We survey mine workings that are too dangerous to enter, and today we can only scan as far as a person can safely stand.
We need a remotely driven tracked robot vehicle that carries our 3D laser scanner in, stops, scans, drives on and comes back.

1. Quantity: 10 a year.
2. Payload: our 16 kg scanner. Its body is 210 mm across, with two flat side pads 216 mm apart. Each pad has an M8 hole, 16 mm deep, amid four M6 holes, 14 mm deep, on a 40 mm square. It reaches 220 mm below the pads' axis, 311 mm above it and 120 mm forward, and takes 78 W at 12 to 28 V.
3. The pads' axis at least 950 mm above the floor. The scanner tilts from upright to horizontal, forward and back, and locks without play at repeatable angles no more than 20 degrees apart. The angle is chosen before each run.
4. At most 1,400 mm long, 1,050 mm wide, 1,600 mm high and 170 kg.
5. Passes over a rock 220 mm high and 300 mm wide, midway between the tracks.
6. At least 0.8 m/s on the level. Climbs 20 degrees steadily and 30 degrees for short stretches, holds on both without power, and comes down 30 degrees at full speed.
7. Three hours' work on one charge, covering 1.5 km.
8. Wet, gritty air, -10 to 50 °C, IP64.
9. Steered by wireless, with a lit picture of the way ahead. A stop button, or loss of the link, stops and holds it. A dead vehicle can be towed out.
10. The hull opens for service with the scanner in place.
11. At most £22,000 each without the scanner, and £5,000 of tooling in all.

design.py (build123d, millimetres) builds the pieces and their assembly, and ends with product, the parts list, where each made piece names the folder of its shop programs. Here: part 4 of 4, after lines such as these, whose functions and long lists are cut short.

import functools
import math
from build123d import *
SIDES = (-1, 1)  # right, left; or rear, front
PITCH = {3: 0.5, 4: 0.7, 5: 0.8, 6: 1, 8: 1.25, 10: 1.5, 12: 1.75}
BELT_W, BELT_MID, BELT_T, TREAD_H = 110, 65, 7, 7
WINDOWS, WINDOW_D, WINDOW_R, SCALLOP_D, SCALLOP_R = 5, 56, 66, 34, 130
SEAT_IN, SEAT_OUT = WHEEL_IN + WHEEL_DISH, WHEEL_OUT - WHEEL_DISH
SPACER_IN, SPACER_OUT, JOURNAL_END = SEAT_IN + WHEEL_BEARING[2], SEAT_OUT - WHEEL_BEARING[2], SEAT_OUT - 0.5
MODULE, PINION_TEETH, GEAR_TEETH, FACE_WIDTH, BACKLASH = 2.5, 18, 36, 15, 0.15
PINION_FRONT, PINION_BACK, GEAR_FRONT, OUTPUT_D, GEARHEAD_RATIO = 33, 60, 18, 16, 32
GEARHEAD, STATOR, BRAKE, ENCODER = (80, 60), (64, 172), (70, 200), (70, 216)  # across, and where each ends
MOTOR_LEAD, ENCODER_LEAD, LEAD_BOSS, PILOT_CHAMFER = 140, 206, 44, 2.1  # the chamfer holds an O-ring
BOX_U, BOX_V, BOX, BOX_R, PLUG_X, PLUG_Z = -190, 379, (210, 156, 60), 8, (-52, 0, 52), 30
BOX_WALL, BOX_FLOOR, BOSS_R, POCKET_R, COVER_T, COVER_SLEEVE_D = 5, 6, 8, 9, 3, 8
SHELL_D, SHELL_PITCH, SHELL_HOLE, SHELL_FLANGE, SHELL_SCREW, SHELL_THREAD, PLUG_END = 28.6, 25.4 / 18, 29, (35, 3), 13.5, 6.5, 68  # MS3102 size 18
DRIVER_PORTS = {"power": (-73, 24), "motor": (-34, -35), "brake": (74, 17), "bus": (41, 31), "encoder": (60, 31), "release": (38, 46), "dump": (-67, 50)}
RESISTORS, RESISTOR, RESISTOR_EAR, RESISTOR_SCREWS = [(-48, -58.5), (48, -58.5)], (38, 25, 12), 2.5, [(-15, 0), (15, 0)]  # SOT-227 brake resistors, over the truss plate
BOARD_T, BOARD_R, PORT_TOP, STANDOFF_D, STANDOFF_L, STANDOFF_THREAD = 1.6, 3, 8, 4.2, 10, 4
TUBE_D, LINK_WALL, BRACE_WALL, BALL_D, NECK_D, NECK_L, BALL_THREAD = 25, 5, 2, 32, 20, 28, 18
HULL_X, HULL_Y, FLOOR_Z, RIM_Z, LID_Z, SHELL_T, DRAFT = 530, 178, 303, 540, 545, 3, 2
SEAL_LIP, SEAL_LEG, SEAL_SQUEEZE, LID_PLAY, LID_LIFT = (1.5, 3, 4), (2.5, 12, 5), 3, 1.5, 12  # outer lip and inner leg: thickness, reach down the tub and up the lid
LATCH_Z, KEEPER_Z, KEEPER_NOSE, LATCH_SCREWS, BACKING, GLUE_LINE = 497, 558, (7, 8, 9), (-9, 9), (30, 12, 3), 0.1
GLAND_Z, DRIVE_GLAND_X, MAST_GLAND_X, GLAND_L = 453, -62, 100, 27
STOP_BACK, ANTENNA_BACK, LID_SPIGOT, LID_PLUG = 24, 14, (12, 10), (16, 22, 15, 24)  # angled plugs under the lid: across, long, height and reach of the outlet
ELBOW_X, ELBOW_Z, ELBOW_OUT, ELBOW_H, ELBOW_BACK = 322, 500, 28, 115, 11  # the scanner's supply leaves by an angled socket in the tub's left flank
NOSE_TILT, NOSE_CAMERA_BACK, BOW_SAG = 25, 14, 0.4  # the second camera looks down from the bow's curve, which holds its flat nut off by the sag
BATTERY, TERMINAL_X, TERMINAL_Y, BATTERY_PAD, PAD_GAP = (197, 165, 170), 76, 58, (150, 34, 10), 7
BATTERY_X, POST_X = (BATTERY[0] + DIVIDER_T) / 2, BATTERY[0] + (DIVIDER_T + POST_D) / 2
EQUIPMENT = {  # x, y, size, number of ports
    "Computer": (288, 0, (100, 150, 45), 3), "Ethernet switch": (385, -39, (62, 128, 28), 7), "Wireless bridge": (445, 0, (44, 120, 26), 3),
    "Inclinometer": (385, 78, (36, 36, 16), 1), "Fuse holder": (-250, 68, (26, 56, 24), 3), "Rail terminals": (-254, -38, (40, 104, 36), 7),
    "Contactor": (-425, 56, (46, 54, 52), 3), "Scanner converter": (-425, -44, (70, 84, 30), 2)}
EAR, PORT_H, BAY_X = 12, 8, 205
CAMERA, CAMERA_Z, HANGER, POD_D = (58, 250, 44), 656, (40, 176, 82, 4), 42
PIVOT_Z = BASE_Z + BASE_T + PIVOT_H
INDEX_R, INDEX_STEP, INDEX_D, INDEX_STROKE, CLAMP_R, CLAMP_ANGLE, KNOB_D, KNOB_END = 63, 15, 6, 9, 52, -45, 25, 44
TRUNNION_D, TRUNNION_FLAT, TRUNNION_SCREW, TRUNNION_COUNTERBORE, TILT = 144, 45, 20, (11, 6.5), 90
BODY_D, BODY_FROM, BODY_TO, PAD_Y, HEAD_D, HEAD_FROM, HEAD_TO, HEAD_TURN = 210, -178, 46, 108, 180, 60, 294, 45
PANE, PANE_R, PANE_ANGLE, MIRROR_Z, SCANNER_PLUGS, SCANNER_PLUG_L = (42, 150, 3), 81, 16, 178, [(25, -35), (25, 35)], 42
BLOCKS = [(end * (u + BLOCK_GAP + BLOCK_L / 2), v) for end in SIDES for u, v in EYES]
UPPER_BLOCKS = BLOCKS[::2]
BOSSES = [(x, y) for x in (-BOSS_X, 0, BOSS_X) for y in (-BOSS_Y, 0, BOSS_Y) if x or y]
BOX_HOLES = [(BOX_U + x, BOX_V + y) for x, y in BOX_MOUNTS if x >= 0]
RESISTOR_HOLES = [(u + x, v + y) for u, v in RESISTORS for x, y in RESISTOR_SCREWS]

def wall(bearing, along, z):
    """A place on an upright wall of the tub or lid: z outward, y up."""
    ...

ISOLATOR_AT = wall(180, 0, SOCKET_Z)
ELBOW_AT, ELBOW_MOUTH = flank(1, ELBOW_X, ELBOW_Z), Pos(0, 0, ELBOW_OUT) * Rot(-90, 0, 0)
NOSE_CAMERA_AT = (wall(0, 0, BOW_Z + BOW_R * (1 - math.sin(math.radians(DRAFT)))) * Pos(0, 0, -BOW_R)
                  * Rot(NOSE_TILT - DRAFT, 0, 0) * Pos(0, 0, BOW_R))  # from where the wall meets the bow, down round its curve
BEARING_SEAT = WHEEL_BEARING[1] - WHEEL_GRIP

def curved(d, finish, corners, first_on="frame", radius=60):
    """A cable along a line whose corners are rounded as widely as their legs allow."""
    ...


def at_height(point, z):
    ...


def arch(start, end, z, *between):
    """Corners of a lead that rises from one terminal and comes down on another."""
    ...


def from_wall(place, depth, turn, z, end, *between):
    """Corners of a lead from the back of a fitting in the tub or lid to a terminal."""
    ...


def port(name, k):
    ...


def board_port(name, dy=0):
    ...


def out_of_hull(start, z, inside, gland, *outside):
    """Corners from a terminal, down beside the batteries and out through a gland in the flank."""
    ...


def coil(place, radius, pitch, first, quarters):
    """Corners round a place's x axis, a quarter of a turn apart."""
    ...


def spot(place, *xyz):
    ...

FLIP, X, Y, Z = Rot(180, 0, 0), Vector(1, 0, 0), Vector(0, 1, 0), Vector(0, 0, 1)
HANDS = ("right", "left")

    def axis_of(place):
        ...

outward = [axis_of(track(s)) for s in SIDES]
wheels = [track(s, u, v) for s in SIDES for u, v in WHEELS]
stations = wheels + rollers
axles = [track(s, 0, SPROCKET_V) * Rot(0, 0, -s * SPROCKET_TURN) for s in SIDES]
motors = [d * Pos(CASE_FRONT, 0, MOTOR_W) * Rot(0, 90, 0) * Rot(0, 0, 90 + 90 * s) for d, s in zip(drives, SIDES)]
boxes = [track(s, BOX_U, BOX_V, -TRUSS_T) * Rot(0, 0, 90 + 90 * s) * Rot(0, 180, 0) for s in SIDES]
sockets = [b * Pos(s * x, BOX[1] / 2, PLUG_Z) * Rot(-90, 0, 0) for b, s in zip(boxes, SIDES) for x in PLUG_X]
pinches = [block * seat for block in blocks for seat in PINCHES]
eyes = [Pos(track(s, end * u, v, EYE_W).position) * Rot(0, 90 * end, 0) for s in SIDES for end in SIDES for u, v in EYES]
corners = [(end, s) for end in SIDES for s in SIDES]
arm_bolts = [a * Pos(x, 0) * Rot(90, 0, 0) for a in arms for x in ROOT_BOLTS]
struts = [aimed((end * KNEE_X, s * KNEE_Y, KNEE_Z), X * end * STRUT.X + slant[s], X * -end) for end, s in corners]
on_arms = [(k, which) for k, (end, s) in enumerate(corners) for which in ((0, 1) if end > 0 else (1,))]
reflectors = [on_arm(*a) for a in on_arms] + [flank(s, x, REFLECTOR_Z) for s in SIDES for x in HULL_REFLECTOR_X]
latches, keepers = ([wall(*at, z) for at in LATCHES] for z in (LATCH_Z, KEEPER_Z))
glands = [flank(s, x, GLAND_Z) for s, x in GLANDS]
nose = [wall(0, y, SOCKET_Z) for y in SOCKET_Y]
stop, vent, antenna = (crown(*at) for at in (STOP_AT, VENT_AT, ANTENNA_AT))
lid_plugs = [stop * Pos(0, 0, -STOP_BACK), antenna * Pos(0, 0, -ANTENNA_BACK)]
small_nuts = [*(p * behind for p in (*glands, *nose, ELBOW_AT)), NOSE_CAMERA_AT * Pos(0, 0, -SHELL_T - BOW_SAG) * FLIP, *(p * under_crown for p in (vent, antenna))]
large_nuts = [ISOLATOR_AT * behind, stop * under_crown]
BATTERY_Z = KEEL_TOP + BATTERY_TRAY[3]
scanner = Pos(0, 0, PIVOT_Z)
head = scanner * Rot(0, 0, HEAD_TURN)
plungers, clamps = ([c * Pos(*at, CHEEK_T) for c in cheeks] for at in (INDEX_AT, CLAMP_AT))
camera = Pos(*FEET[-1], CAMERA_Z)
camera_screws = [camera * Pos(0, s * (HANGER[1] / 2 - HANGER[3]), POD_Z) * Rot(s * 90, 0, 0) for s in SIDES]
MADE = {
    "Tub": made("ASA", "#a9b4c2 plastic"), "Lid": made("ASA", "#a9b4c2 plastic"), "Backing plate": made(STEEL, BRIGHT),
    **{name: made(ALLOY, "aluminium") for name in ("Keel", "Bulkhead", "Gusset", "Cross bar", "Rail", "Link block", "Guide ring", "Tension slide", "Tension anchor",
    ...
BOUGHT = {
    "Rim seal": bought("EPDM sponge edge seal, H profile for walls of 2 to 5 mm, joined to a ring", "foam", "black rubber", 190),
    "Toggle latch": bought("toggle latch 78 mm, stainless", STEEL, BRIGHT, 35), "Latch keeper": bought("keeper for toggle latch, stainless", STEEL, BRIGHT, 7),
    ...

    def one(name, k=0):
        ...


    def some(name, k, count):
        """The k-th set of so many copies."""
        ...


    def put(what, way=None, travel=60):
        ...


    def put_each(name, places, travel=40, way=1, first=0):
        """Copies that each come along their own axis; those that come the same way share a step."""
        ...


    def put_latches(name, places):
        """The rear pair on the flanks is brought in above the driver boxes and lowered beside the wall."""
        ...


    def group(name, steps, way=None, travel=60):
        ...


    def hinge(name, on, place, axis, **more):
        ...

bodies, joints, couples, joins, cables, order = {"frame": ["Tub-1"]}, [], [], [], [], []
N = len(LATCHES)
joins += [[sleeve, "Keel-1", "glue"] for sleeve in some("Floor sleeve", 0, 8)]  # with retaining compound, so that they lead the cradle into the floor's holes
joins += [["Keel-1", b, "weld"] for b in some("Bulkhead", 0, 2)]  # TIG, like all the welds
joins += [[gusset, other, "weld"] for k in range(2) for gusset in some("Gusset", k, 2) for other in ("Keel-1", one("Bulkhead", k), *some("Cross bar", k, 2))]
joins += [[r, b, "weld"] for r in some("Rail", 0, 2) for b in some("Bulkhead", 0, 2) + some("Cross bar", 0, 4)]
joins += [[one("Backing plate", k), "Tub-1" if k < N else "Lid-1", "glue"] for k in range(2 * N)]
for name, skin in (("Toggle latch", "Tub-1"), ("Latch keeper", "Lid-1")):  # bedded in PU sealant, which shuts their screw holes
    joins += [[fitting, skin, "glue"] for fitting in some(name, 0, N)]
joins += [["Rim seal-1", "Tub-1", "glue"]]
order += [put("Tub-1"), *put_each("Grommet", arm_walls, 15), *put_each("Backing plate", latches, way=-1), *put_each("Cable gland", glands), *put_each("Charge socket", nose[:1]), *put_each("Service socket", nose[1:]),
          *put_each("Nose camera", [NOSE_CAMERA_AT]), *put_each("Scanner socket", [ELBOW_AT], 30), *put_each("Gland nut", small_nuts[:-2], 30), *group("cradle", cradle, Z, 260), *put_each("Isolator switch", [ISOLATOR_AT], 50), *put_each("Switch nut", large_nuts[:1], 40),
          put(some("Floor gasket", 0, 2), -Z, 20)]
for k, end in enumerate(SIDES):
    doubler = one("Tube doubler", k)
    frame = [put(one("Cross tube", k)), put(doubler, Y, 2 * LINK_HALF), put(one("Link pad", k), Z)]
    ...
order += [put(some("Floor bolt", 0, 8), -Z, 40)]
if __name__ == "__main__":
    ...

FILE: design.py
    # Outriggers
    for k, (end, s) in enumerate(corners):
        kind = ("Rear", "Front")[k // 2]
        skin, plates, root, bush, up = one(kind + " arm skin", k % 2), some(kind + " arm plate", k % 2, 2), one("Arm root", k), one("Tip bush", k), Z * s
        studs = some("Arm spacer", k, 2)
        order += group(f"outrigger {k + 1}", [put(root), put(studs, Y * s, 40), put(plates[0], -up), put(bush, up, 90), put(skin, up, 90), put(plates[1], up)], Y * s)
        joins += [[plate, other, "weld"] for plate in plates for other in (skin, root, bush)] + [[other, root, "weld"] for other in (*studs, skin)]
    order += put_each("Arm washer", arm_bolts, 20) + put_each("Arm bolt", arm_bolts, 50) + put_each("Reflector", reflectors, 10)
    joins += [[one("Reflector", j), one(("Rear", "Front")[k // 2] + " arm skin", k % 2), "glue"] for j, (k, _) in enumerate(on_arms)]
    joins += [[one("Reflector", j), "Tub-1", "glue"] for j in range(len(on_arms), len(reflectors))]

    # Track units
    for k, (s, hand, out) in enumerate(zip(SIDES, HANDS, outward)):
        def c(name):
            return one(name, k)

        def two(name):
            return some(name, k, 2)

        forward, across, key_way = axis_of(motors[k]), out * s, Plane(axles[k]).x_dir
        own = [j for j in range(len(stations)) if stations[j].position.Y * s > 0]
        inner, outer, sleeves = two("Shaft bearing inner ring"), two("Shaft bearing outer ring"), two("Shaft sleeve")
        hub_bolts, ties, tie_nuts = (some(name, k, WINDOWS) for name in ("Hub bolt", "Tie bolt", "Tie nut"))
        spacers, guides = [some("Sprocket spacer", k + 2 * j, WINDOWS) for j in range(2)], two("Guide ring")
        links, dowels = some("Link block", k, len(BLOCKS)), some("Block dowel", k, len(UPPER_BLOCKS))
        gearmotor = [c(n) for n in ("Gearhead case", "Gearhead output", "Motor stator", "Motor rotor", "Motor brake", "Motor encoder")]
        shaft = [put(c("Sprocket shaft")), put(c("Gear key"), key_way, 20), put(c("Bevel wheel"), out, 150)]
        motor = [put(gearmotor), put(c("Bevel pinion"), -forward), put(c("Pinion washer"), -forward), put(c("Pinion screw"), -forward)]
        drive = [put(c("Bearing housing")), put(c("Case O ring"), -out, 20), put([inner[0], outer[0]], out, 80), put(sleeves[0], out), put([inner[1], outer[1]], out),
                 put(c("Shaft circlip"), out), *group(hand + " shaft", shaft, -out, 150), put(c("Shaft seal"), out, 70), put(sleeves[1], out, 80), put(c("Hub key"), key_way, 20),
                 put(c("Gear case"), -out), put(c("Pilot O ring"), forward, 20), *group(hand + " gearmotor", motor, forward), put(some("Motor screw", k, 4), forward, 30)]
        sprocket = [put(c("Sprocket hub")), put(c("Sprocket wheel"), out), put(hub_bolts, out), put(guides[1], out), put(spacers[1], out), put(c("Sprocket disc"), out), put(ties, out, 110),
                    put(guides[0], -out), put(spacers[0], -out), put(c("Sprocket ring"), -out), put(tie_nuts, -out, 30)]
        box = [put(c("Driver box")), put(some("Standoff", k, 6), out, 20), put(some("Drive socket", k, 3), axis_of(sockets[3 * k]), 30), put(some("Socket screw", k, 12), axis_of(sockets[3 * k]), 30),
               put(two("Brake resistor"), -out, 70), put(some("Resistor screw", k, len(RESISTOR_HOLES)), -out, 70),
               put(c("Thermal pad"), -out, 70), put(c("Driver board"), -out, 70), put(some("Board screw", k, 6), -out, 70),  # its leads are plugged through the open box
               put(c("Box gasket"), -out), put(some("Cover sleeve", k, len(BOSSES)), -out, 20), put(c("Box cover"), -out), put(some("Cover screw", k, len(BOSSES)), -out, 30)]
        unit = [put(c("Truss plate")), *group(hand + " drive", drive, -out, 130), put(some("Case screw", k, 4), out),
                *group(hand + " driver box", box, -out), put(some("Box screw", k, len(BOX_HOLES)), out),
                *group(hand + " sprocket", sprocket, out, 110), put(c("Shaft washer"), out), put(c("Shaft bolt"), out),
                put([one("Spindle", j) for j in own], out), put(c("Tension slide"), -out), put([one("Spindle washer", j) for j in own], -out),
                put([one("Spindle nut", j) for j in own], -out), put(c("Tension anchor"), -out), put(two("Anchor screw"), out),
                put(c("Jack nut"), X, 20), put(c("Jack screw"), X, 80)]
        # The blocks slide onto the necks and find their places on the truss plate; they are pinched last
        for j, (link, eye) in enumerate(zip(links, eyes[4 * k:])):
            order += [put(link, axis_of(eye))] if j % 2 else group(f"{hand} block {j + 1}", [put(link), put(dowels[j // 2], out, 20)], axis_of(eye))
        order += [*group(hand + " track unit", unit, out, 200), put(some("Block screw", k, 8), out), put(some("Pinch screw", k, 8), axis_of(pinches[8 * k]))]
        joins += [[dowel, link, "press"] for dowel, link in zip(dowels, links[::2])] + [[c("Thermal pad"), c("Driver box"), "glue"]]
        joins += [[link, ball, "clamp"] for link, ball in zip(links, some("Link ball", k, len(BLOCKS)))]
        joins += [[c("Shaft seal"), c("Bearing housing"), "press"], *([ring_, c("Bearing housing"), "press"] for ring_ in outer)]
        joins += [[sleeves[1], c("Sprocket shaft"), "glue"]]  # retaining compound shuts the way under the seal's sleeve; the case is packed with grease
        joins += [[standoff, c("Driver box"), "press"] for standoff in some("Standoff", k, 6)]  # the floor is clinched into their undercuts, and sealed with wicking thread lock
        bodies[hand + " sprocket"] = [*(c(n) for n in ("Sprocket shaft", "Gear key", "Hub key", "Bevel wheel", "Sprocket hub", "Shaft washer", "Shaft bolt",
                                                       "Sprocket wheel", "Sprocket disc", "Sprocket ring")), *inner, *sleeves, *guides, *spacers[0], *spacers[1], *hub_bolts, *ties, *tie_nuts]
        bodies[hand + " pinion"] = [c(n) for n in ("Gearhead output", "Bevel pinion", "Pinion washer", "Pinion screw")]
        bodies[hand + " rotor"] = [c("Motor rotor")]
        joints += [hinge(hand + " sprocket", "frame", axles[k], across), hinge(hand + " pinion", "frame", motors[k], forward),
                   hinge(hand + " rotor", "frame", motors[k] * Pos(0, 0, GEARHEAD[1]), forward)]
        couples += [{"follows": hand + " pinion", "drive": hand + " sprocket", "ratio": -s * GEAR_TEETH / PINION_TEETH, "between": [c("Bevel pinion"), c("Bevel wheel")]},
                    {"follows": hand + " rotor", "drive": hand + " pinion", "ratio": GEARHEAD_RATIO, "between": [c("Motor rotor"), c("Gearhead output")], "unit": True}]
        for j in own:
            wheel, tyres = (one("Wheel", j), some("Tyre", j, 2)) if j < len(wheels) else (one("Roller", j - len(wheels)), [])
            name = wheel.lower().replace("-", " ")
            inner, outer = some("Wheel bearing inner ring", j, 2), some("Wheel bearing outer ring", j, 2)
            steps = [put(wheel), *(put(tyre, out * way) for tyre, way in zip(tyres, SIDES)), put([inner[0], outer[0]], -out), put(one("Bearing spacer", j), out), put([inner[1], outer[1]], out)]
            order += group(name, steps, out, 90)
            joins += [[tyre, wheel, "glue"] for tyre in tyres] + [[ring_, wheel, "press"] for ring_ in outer]
            bodies[name] = [wheel, *tyres, *outer]
            joints.append(hinge(name, "frame", stations[j] * Pos(0, 0, BELT_MID), across))
            couples.append({"follows": name, "drive": hand + " sprocket", "between": [(tyres or [wheel])[0], c("Sprocket wheel")], "belt": c("Track belt")})
        order += [put([one("Wheel nut", j) for j in own], out)]
        order += [{"put": [c("Track belt")], "in_place": "wound"}]  # the endless belt goes on from the side with the rear idler off, and is then tensioned

    # Batteries and electronics, and the parts of the lid
    order += [put(some("Rubber mount", 0, 8), Z, 30)]
    for end, tray in zip(SIDES, ("Rear tray-1", "Front tray-1")):
        held = [k for k, name in enumerate(EQUIPMENT) if EQUIPMENT[name][0] * end > 0]
        steps = [put(tray)]
        if end < 0:
            steps += [put(some("Standoff", 2, 6), -Z, 20), put("Supervisor board-1", Z), put(some("Board screw", 2, 6), Z, 20)]
            joins += [[standoff, tray, "press"] for standoff in some("Standoff", 2, 6)]  # clinched
        steps += [put([one(list(EQUIPMENT)[k]) for k in held], Z, 70), put([screw for k in held for screw in some("Equipment screw", k, 2)], Z, 70)]
        order += group(tray[:-2].lower(), steps, Z, 100)
    lid = [put("Lid-1"), *put_each("Backing plate", keepers, way=-1, first=N), *put_each("Latch keeper", keepers),
           *put_each("Latch screw", [p for p in keepers for _ in LATCH_SCREWS], 20, first=2 * N),
           *put_each("Emergency stop button", [stop]), *put_each("Breather vent", [vent]), *put_each("Antenna", [antenna]),
           *put_each("Gland nut", small_nuts[-2:], first=len(small_nuts) - 2), *put_each("Switch nut", large_nuts[1:], first=1),
           *put_each("Stop plug", lid_plugs[:1], 20, -1), *put_each("Antenna plug", lid_plugs[1:], 20, -1)]
    joins += [[pad_, "Battery bar-1", "glue"] for pad_ in some("Battery pad", 0, 2)] + [["Battery divider-1", "Battery-1", "glue"]]  # self-adhesive
    order += [put(some("Tray screw", 0, 8), Z, 30), put("Battery-1", Z, 240), put("Battery divider-1", X, 30), put("Battery-2", Z, 240),
              *group("battery bar", [put("Battery bar-1"), put(some("Battery pad", 0, 2), -Z)], Z), put(some("Bar screw", 0, 2), Z, 30), put("Rim seal-1", Z)]

    # Platform, yoke and scanner
    platform = [put("Side tube-1"), put(some("Platform rung", 0, 2), Y), put("Side tube-2", Y)]
    for k, place in enumerate(struts):
        platform += [put(one("Strut", k), Plane(place).x_dir), put(one("Strut ball", k), Plane(place).x_dir)]
        joins += [[one("Strut", k), one("Side tube", k % 2), "weld"], [one("Strut", k), one("Strut ball", k), "weld"],
                  [one("Platform rung", k // 2), one("Side tube", k % 2), "weld"]]
    joins += [["Deck-1", t, "weld"] for t in some("Side tube", 0, 2) + some("Platform rung", 0, 2)]
    yoke, sensor = [put("Yoke base-1"), put(some("Cheek dowel", 0, 2) + some("Diamond pin", 0, 2), Z, 30), put(some("Yoke cheek", 0, 2), Z), put(some("Cheek screw", 0, 6), -Z, 30)], []
    for k, (s, hand) in enumerate(zip(SIDES, HANDS)):
        yoke += [put(one("Pivot bush", k), -Y * s, 30), put(some("Rest dowel", k, 2), -Y * s, 20), put(one("Friction washer", k), Y * s, 20)]
        joins += [[dowel, one("Yoke cheek", k), "press"] for dowel in some("Rest dowel", k, 2)] + [[one("Friction washer", k), one("Yoke cheek", k), "glue"]]
        sensor += [put(one("Trunnion disc", k), Y * s), put(some("Trunnion screw", k, 4), Y * s, 30)]
        joins += [[one("Pivot bush", k), one("Yoke cheek", k), "press"], *([one(dowel, k), "Yoke base-1", "press"] for dowel in ("Cheek dowel", "Diamond pin"))]
        joins += [[one("Scanner plug", k), "Scanner body-1", "press"]]  # a push-pull plug latches, and is freed by its sleeve
        bodies[hand + " index pin"], bodies[hand + " clamp"] = [one("Index pin", k)], [one("Clamp knob", k)]
        joints += [{**hinge(hand + " index pin", "frame", plungers[k], Y * s), "type": "slide", "range": [0, INDEX_STROKE]},
                   {**hinge(hand + " clamp", "frame", clamps[k], Y * s), "type": "screw", "pitch": PITCH[8], "range": [0, 360]}]
    head_parts = ["Scanner head-1", *some("Scanner window", 0, 2)]
    tower = [*group("platform", [*platform, put("Deck-1", Z)]), put("Camera hanger-1", -Z), put(some("Hanger bolt", 0, 2), Z, 30), put(some("Hanger nut", 0, 2), -Z, 30),
             put(some("Yoke foot", 0, 3), Z), *group("yoke", yoke, Z), put(some("Yoke bolt", 0, 3), -Z, 30), put("Camera-1", -Z), *put_each("Camera screw", camera_screws, 20)]
    order += [*group("tower", tower, Z, 100), *({"put": [one("Strut bolt", k)], "path": [[0, 0, -100], [0, s * 150, 0]]} for k, (_, s) in enumerate(corners)),
              *group("scanner", [put(["Scanner body-1", *head_parts, "Scanner mirror-1"]), *sensor, put(some("Scanner plug", 0, 2), -Z, 20)], Z, 300)]
    for k, s in enumerate(SIDES):
        order += [*group(HANDS[k] + " pivot", [put(one("Pivot pin", k)), put(one("Wave washer", k), -Y * s, 30)], Y * s),
                  put(one("Pivot screw", k), Y * s), put([one("Plunger body", k), one("Index pin", k)], Y * s), put(one("Clamp knob", k), Y * s),
                  put(one("Tilt stop screw", k), Y * s)]
    # The lid slides in under the platform from the rear. Its two plugs are mated from below while it still overhangs the stern by 150 mm
    order += [{"group": "lid", "steps": lid}, {"put": ["@lid"], "path": [[0, 0, LID_LIFT], [-2 * HULL_X - 40, 0, 0]]},
              *put_latches("Toggle latch", keepers), *put_latches("Latch screw", [p for p in latches for _ in LATCH_SCREWS]), *put_each("Drive plug", sockets, 30),
              *put_each("Supply plug", [ELBOW_AT * ELBOW_MOUTH], 40)]
    bodies["scanner tilt"] = ["Scanner body-1", *(copy for name in ("Trunnion disc", "Pivot pin", "Wave washer", "Pivot screw", "Scanner plug") for copy in some(name, 0, 2)), *some("Trunnion screw", 0, 8)]
    bodies["scanner head"], bodies["scanner mirror"] = head_parts, ["Scanner mirror-1"]
    FREED = {"right index pin": INDEX_STROKE, "left index pin": INDEX_STROKE, "right clamp": 360, "left clamp": 360}
    joints += [hinge("scanner tilt", "frame", scanner, Y, range=[-TILT, TILT], after=FREED, holds_by=["Index pin-1", "Trunnion disc-1"]),  # set by hand
               hinge("scanner head", "scanner tilt", scanner * Pos(0, 0, HEAD_FROM), Z, range=[-180, 180]),
               hinge("scanner mirror", "scanner head", head * Pos(0, 0, MIRROR_Z), Plane(head).y_dir)]

    # Leads in the hull. They pass beside the batteries and stay under the sliding lid's edge
    RED, DARK, BLUE, PALE, GREEN = "#b02020 plastic", "black rubber", "#3060b0 plastic", "#d9dcdc plastic", "#1fb08a plastic"
    cells = [Vector(end * BATTERY_X + way * TERMINAL_X, TERMINAL_Y, BATTERY_Z + BATTERY[2]) for end in SIDES for way in SIDES]
    fuse, terminals, contactor, converter, computer, switch, bridge = (
        functools.partial(port, name) for name in ("Fuse holder", "Rail terminals", "Contactor", "Scanner converter", "Computer", "Ethernet switch", "Wireless bridge"))

    def beside(y, end=-1):
        """Along the battery bay, from that end to the other."""
        return [(way * BAY_X, y) for way in (end, -end)]

    def from_plug(place, *corners):
        return [*(spot(place, reach, 0, -LID_PLUG[2]) for reach in (LID_PLUG[3], LID_PLUG[3] + 24)), *corners]

    cables += [curved(d, finish, way) for d, finish, way in [
        (7, DARK, arch(cells[1], cells[2], 518)), (7, RED, arch(cells[0], fuse(0), 518)),
        (7, DARK, arch(cells[3], terminals(5), 536, (135, 92), (-190, 92), (-226, 30))),
        (7, RED, [spot(ISOLATOR_AT, 0, 5, -36), spot(ISOLATOR_AT, 0, 5, -62), (-466, 60, 524), (-420, 104, 536), (-330, 100, 536), at_height(fuse(1), 536), fuse(1)]),
        (7, RED, [spot(ISOLATOR_AT, 0, -5, -36), spot(ISOLATOR_AT, 0, -5, -80), (-410, -20, 506), (-380, 10, 536), at_height(contactor(0) - X * 4, 536), contactor(0) - X * 4]),
        (7, RED, arch(contactor(0) + X * 4, terminals(2), 513, (-340, 0))), (7, RED, arch(contactor(2), terminals(3) - X * 2, 524)),
        (3, RED, arch(board_port("precharge"), terminals(3) + X * 5, 486, (-276, -50))),
        (6, RED, arch(terminals(1), board_port("supply"), 496, (-335, -20))),
        (4, DARK, arch(board_port("coil"), contactor(1), 504)), (4, DARK, arch(board_port("scanner"), converter(1), 484)),
        (4, DARK, from_plug(lid_plugs[0], (-385, -112, 534), (-300, -112, 486), (-296, -72, 478), (-400, -92, 500), (-478, -96, 500), (-478, -36, 490), (-400, 8, 478),
                            at_height(board_port("stop"), 478), board_port("stop"))),  # with a service loop, like the antenna's
        (3, DARK, from_plug(lid_plugs[1], (-390, 112, 530), (-300, 112, 488), (-296, 80, 480), (-400, 96, 492), (-462, 88, 512), (-452, 122, 528), (-390, 122, 544),
                            (BAY_X, 122, 544), at_height(bridge(2), 510), bridge(2))),
        (4, RED, from_wall(nose[0] * Pos(3, 0), 22, 16, 528, fuse(2), (380, 100), *beside(100, 1))),
        (4, DARK, from_wall(nose[0] * Pos(-3, 0), 22, 16, 528, terminals(4), (400, -108), *beside(-108, 1), (-226, -60))),
        (5, DARK, arch(board_port("computer"), computer(1), 506, *beside(92))),
        (4, DARK, arch(board_port("switch"), switch(3), 536, *beside(-92), (330, -92))), (4, DARK, arch(board_port("bridge"), bridge(0), 542, *beside(-100), (390, -100))),
        (5, BLUE, arch(computer(0), switch(2), 502)), (5, BLUE, arch(switch(4), bridge(1), 484)),
        (5, BLUE, [spot(NOSE_CAMERA_AT, 0, 0, -NOSE_CAMERA_BACK), spot(NOSE_CAMERA_AT, 0, 0, -36), (484, -66, 488), at_height(switch(0), 488), switch(0)]),
        (5, BLUE, [spot(nose[1], 0, 0, -22), spot(nose[1], 0, 0, -60), at_height(switch(5), 502), switch(5)]),
        (4, DARK, arch(computer(2), port("Inclinometer", 0), 498)),
        (7, PALE, [spot(ELBOW_AT, 0, 0, -ELBOW_BACK), spot(ELBOW_AT, 0, 0, -72), (-BAY_X, 106, 496), (-270, 10, 486), (-330, -44, 486), at_height(converter(0), 492), converter(0)])]]

    # Leads of the drives; in the boxes they have slack, and each supply and phase core is 4 mm2. With its rear plug pulled, a track unit is free of the harness
    for k, s in enumerate(SIDES):
        power, signals, motor = (spot(socket, 0, 0, PLUG_END) for socket in sockets[3 * k:3 * k + 3])
        phases, encoder = (spot(motors[k], 0, LEAD_BOSS, z) for z in (MOTOR_LEAD, ENCODER_LEAD))
        gland, way_out = glands[2 * k], terminals(6 * k)
        cables += [curved(11, DARK, out_of_hull(way_out + X * 3, 521, [(5 - BAY_X, 116)] * k, gland, *arch(spot(gland, 0, 0, GLAND_L + 42), power, 584)[1:]), radius=40),
                   curved(5, DARK, arch(board_port(HANDS[k] + " bus"), way_out - X * 6, 498))]
        cables += [curved(11, PALE, [motor, at_height(motor, 590), (-30, s * 266, 580), (70, s * 262, 440), at_height(phases, 424), phases]),
                   curved(6, DARK, [signals, signals + Vector(0, -s * 3, 40), (-150, s * 290, 566), (-50, s * 284, 556), (60, s * 278, 424), (115, s * 236, 376), (205, s * 200, 386),
                                    (205, s * 196, 444), (120, s * 206, 444), (130, s * 232, 396), (200, s * 222, 436), at_height(encoder, 426), encoder])]
        on_board = STANDOFF_L + BOARD_T + PORT_TOP
        for d, finish, socket, name, (dx, dz), turn, z, (ox, oy) in (
                (4, RED, 0, "power", (-3, -3), -18, 44, (0, -3.6)), (4, DARK, 0, "power", (3, -3), -27, 56, (0, 3.6)), (5, DARK, 0, "bus", (7, 3), -20, 56, (0, 0)),
                (5, DARK, 1, "encoder", (4, 0), -6, 46, (0, 0)), (3, DARK, 1, "release", (-4, 0), 6, 50, (0, 0)),
                *((4, PALE, 2, "motor", (7 * j, 3), 38 - 4 * j, 51 - 5 * j, (10 * j, 0)) for j in (-1, 0, 1)), (3, DARK, 2, "brake", (0, 9), -16, 44, (0, 0))):
            x, px, py = s * PLUG_X[socket] + dx, DRIVER_PORTS[name][0] + ox, DRIVER_PORTS[name][1] + oy
            way = [(x, BOX[1] / 2 - 14, PLUG_Z + dz), (x, turn, PLUG_Z + dz), (px, turn, z), (px, py, z), (px, py, on_board)]
            cables.append(curved(d, finish, [spot(boxes[k], *corner) for corner in way]))
        for (x, y), way in zip(RESISTORS, SIDES):  # two cores to each resistor; they lie in parallel at the plug
            start = Vector(*DRIVER_PORTS["dump"], on_board) + Y * 2.5 * way
            corners_ = arch(start, Vector(x - 6, y, BOX_FLOOR + RESISTOR[2]), 45 + 3 * way, (-86, 20), (-86, -44))
            cables.append(curved(4, RED, [spot(boxes[k], *corner) for corner in corners_]))

    # Leads of scanner and camera, and the cords of the nose sockets' caps. Both of the scanner's have slack for the whole tilt
    data, supply = (spot(scanner, x, y, BODY_FROM - SCANNER_PLUG_L) for x, y in SCANNER_PLUGS)
    down_strut = [at_height(data, 822), (120, -88, 814), (196, -92, 806), (196, -66, 712), (130, -110, 668), (84, -176, 690), (96, -160, 748), (168, -108, 742), (182, -130, 672),
                  (112, -200, 668), (108, -214, 730), (172, -190, 748), *coil(struts[2] * Pos(95, 0), TUBE_D / 2 + 5, 60, 45, 12), (300, -300, 560), (MAST_GLAND_X, -244, 560)]
    boot, behind_camera = spot(ELBOW_AT, 0, ELBOW_H, ELBOW_OUT), (-CAMERA[0] / 2, 60, CAMERA[2] / 2)
    cables += [curved(6, GREEN, out_of_hull(switch(1), 514, [(BAY_X, -116)], glands[1], *down_strut[::-1], data)[::-1], "scanner tilt", 40),
               curved(7, PALE, [supply, at_height(supply, 832), (125, -20, 836), (205, -60, 800), (233, 18, 672), (300, 186, 644), (330, 258, 744), (312, 228, 846), (268, 118, 852),
                                (244, 112, 770), (262, 224, 664), (345, 330, 582), (372, 270, 672), spot(ELBOW_AT, 0, ELBOW_H + 60, ELBOW_OUT), boot], "scanner tilt", 120),
               curved(6, DARK, out_of_hull(switch(6), 514, [(330, 84), (BAY_X, 114)], glands[3], (MAST_GLAND_X, 244, 678), spot(camera, behind_camera[0] - 30, 200, behind_camera[2]),
                                           spot(camera * Pos(-30, 0), *behind_camera), spot(camera, *behind_camera)), radius=40)]
    cables += [curved(3, DARK, [spot(socket, 0, -5, 26), spot(socket, 0, -30, 28), spot(wall(0, 6, 430), 0, 0, 14), spot(socket, 0, -40, 4), spot(socket, 0, -19, 2.5)]) for socket in nose]

    product = {
        "name": "3D-R1 tracked mine survey robot vehicle with laser scanner",
        "yearly": 10,
        "pieces": {**{name: {"folder": name.lower().replace(" ", "_"), **piece} for name, piece in MADE.items()}, **BOUGHT},
        "tolerances": {name: {"features": [{"at": [BEARING_SEAT / 2, 0, z], "size": "JS7"} for z in ((SEAT_IN + SPACER_IN) / 2, (SEAT_OUT + SPACER_OUT) / 2)]}
                       for name in ("Wheel", "Roller")},  # the bearing seats are 32 P7
        "bodies": bodies, "joins": joins, "joints": joints, "couples": couples, "order": order,
        "stops": [{"joint": "scanner tilt", "at": way * TILT, "between": ["Trunnion disc-1", "Tilt stop screw-1"]} for way in SIDES],
        "drives": [*({"joint": hand + " sprocket", "by": [one("Motor stator", k), one("Motor rotor", k)], "rated": 50, "peak": 100, "speed": 450, "brake": True} for k, hand in enumerate(HANDS)),
                   {"joint": "scanner head", "by": ["Scanner body-1", "Scanner head-1"], "rated": 2, "peak": 4, "speed": 15},
                   {"joint": "scanner mirror", "by": ["Scanner head-1", "Scanner mirror-1"], "rated": 0.05, "peak": 0.15, "speed": 2400}],
        "tools": [{"on": "Scanner head-1", "at": [0, 0, PIVOT_Z + HEAD_TO], "payload_kg": 0}],  # the payload is the 16 kg scanner, which is among the pieces
        "rolls": {"along": [1, 0, 0], "wheels": [[hand + " sprocket", one("Sprocket ring", k)] for k, hand in enumerate(HANDS)]},
        # Supply rails
        #   24 V battery, 54 A (100 A peak): two 12.8 V 50 Ah in series, 100 A main fuse, isolator; 16 mm2 cores.
        #   24 V charging, 20 A: nose socket, 4 mm2 cores, a 25 A fuse at the battery's plus.
        #   24 V drives, 2 x 23 A (46 A peak): contactor, a 30 A fuse each in the rail terminals, and one hybrid lead (2 x 4 mm2, 5 x 0.5) to each driver box's rear plug.
        #     The supervisor first charges this rail through 47 ohm (0.6 s), and closes the contactor within 1.5 V of the battery; a rail that stays up tells of welded contacts.
        #   24 V control, 8 A: a 10 A fuse in the rail terminals, ahead of the contactor; the supervisor board fuses computer, switch, bridge and converter.
        #   24 V scanner, 4 A: filtered converter, socket in the left flank, pale lead up the left front strut.
        #   24 V run, 1.5 A: a 2 A fuse, the stop button and the watchdog's relay in series, on the supervisor board.
        # Each motor: three-phase bridge on its driver board, front plug, pale lead, which also holds the brake's two cores.
        # Each encoder, winding thermistor and brake release switch: the same board, middle plug, black lead. The switch feeds that bridge's gate drivers,
        #   so a drive whose brake is latched open cannot run; it reports this, and the other is not armed.
        # Each driver board: CAN, logic supply and the run rail (behind a diode) from the supervisor board, by the rail terminals and the rear plug.
        # Stop button: the run rail alone feeds the contactor's coil, both brake coils and both bridges' gate drivers. When it opens, the bridges go off and
        #   the brakes close, whatever the controllers do; the brakes take the vehicle's energy, and a turning motor cannot feed them.
        # Scanner data: green lead to the switch. Both cameras and their lamps: PoE from the switch. Inclinometer: computer. Antenna: wireless bridge.
        "cables": cables,
        "show": [{"move": {"roll": 900}, "seconds": 2},
                 {"move": {"scanner head": -170, "scanner mirror": 720}, "seconds": 1},
                 {"move": {"scanner head": 170, "scanner mirror": 2160}, "seconds": 1.5, "steady": True},
                 {"move": {**FREED, "scanner head": -HEAD_TURN}, "seconds": 0.6},
                 {"move": {"scanner tilt": -45}, "seconds": 0.8},
                 {"move": {name: 0 for name in FREED}, "seconds": 0.3},
                 {"move": {"roll": 0}, "seconds": 1.5}],
        "spec": {"size": [1240, 915, 1410], "grams": 150000,
                 "volts": 24, "watts": 260, "run_hours": 3,  # the mean draw; both drives at their rating take 1,100 W; the batteries hold 1,280 W h
                 "ip": 64, "use": "vehicle, outdoor, wet", "celsius": [-10, 50]},
    }
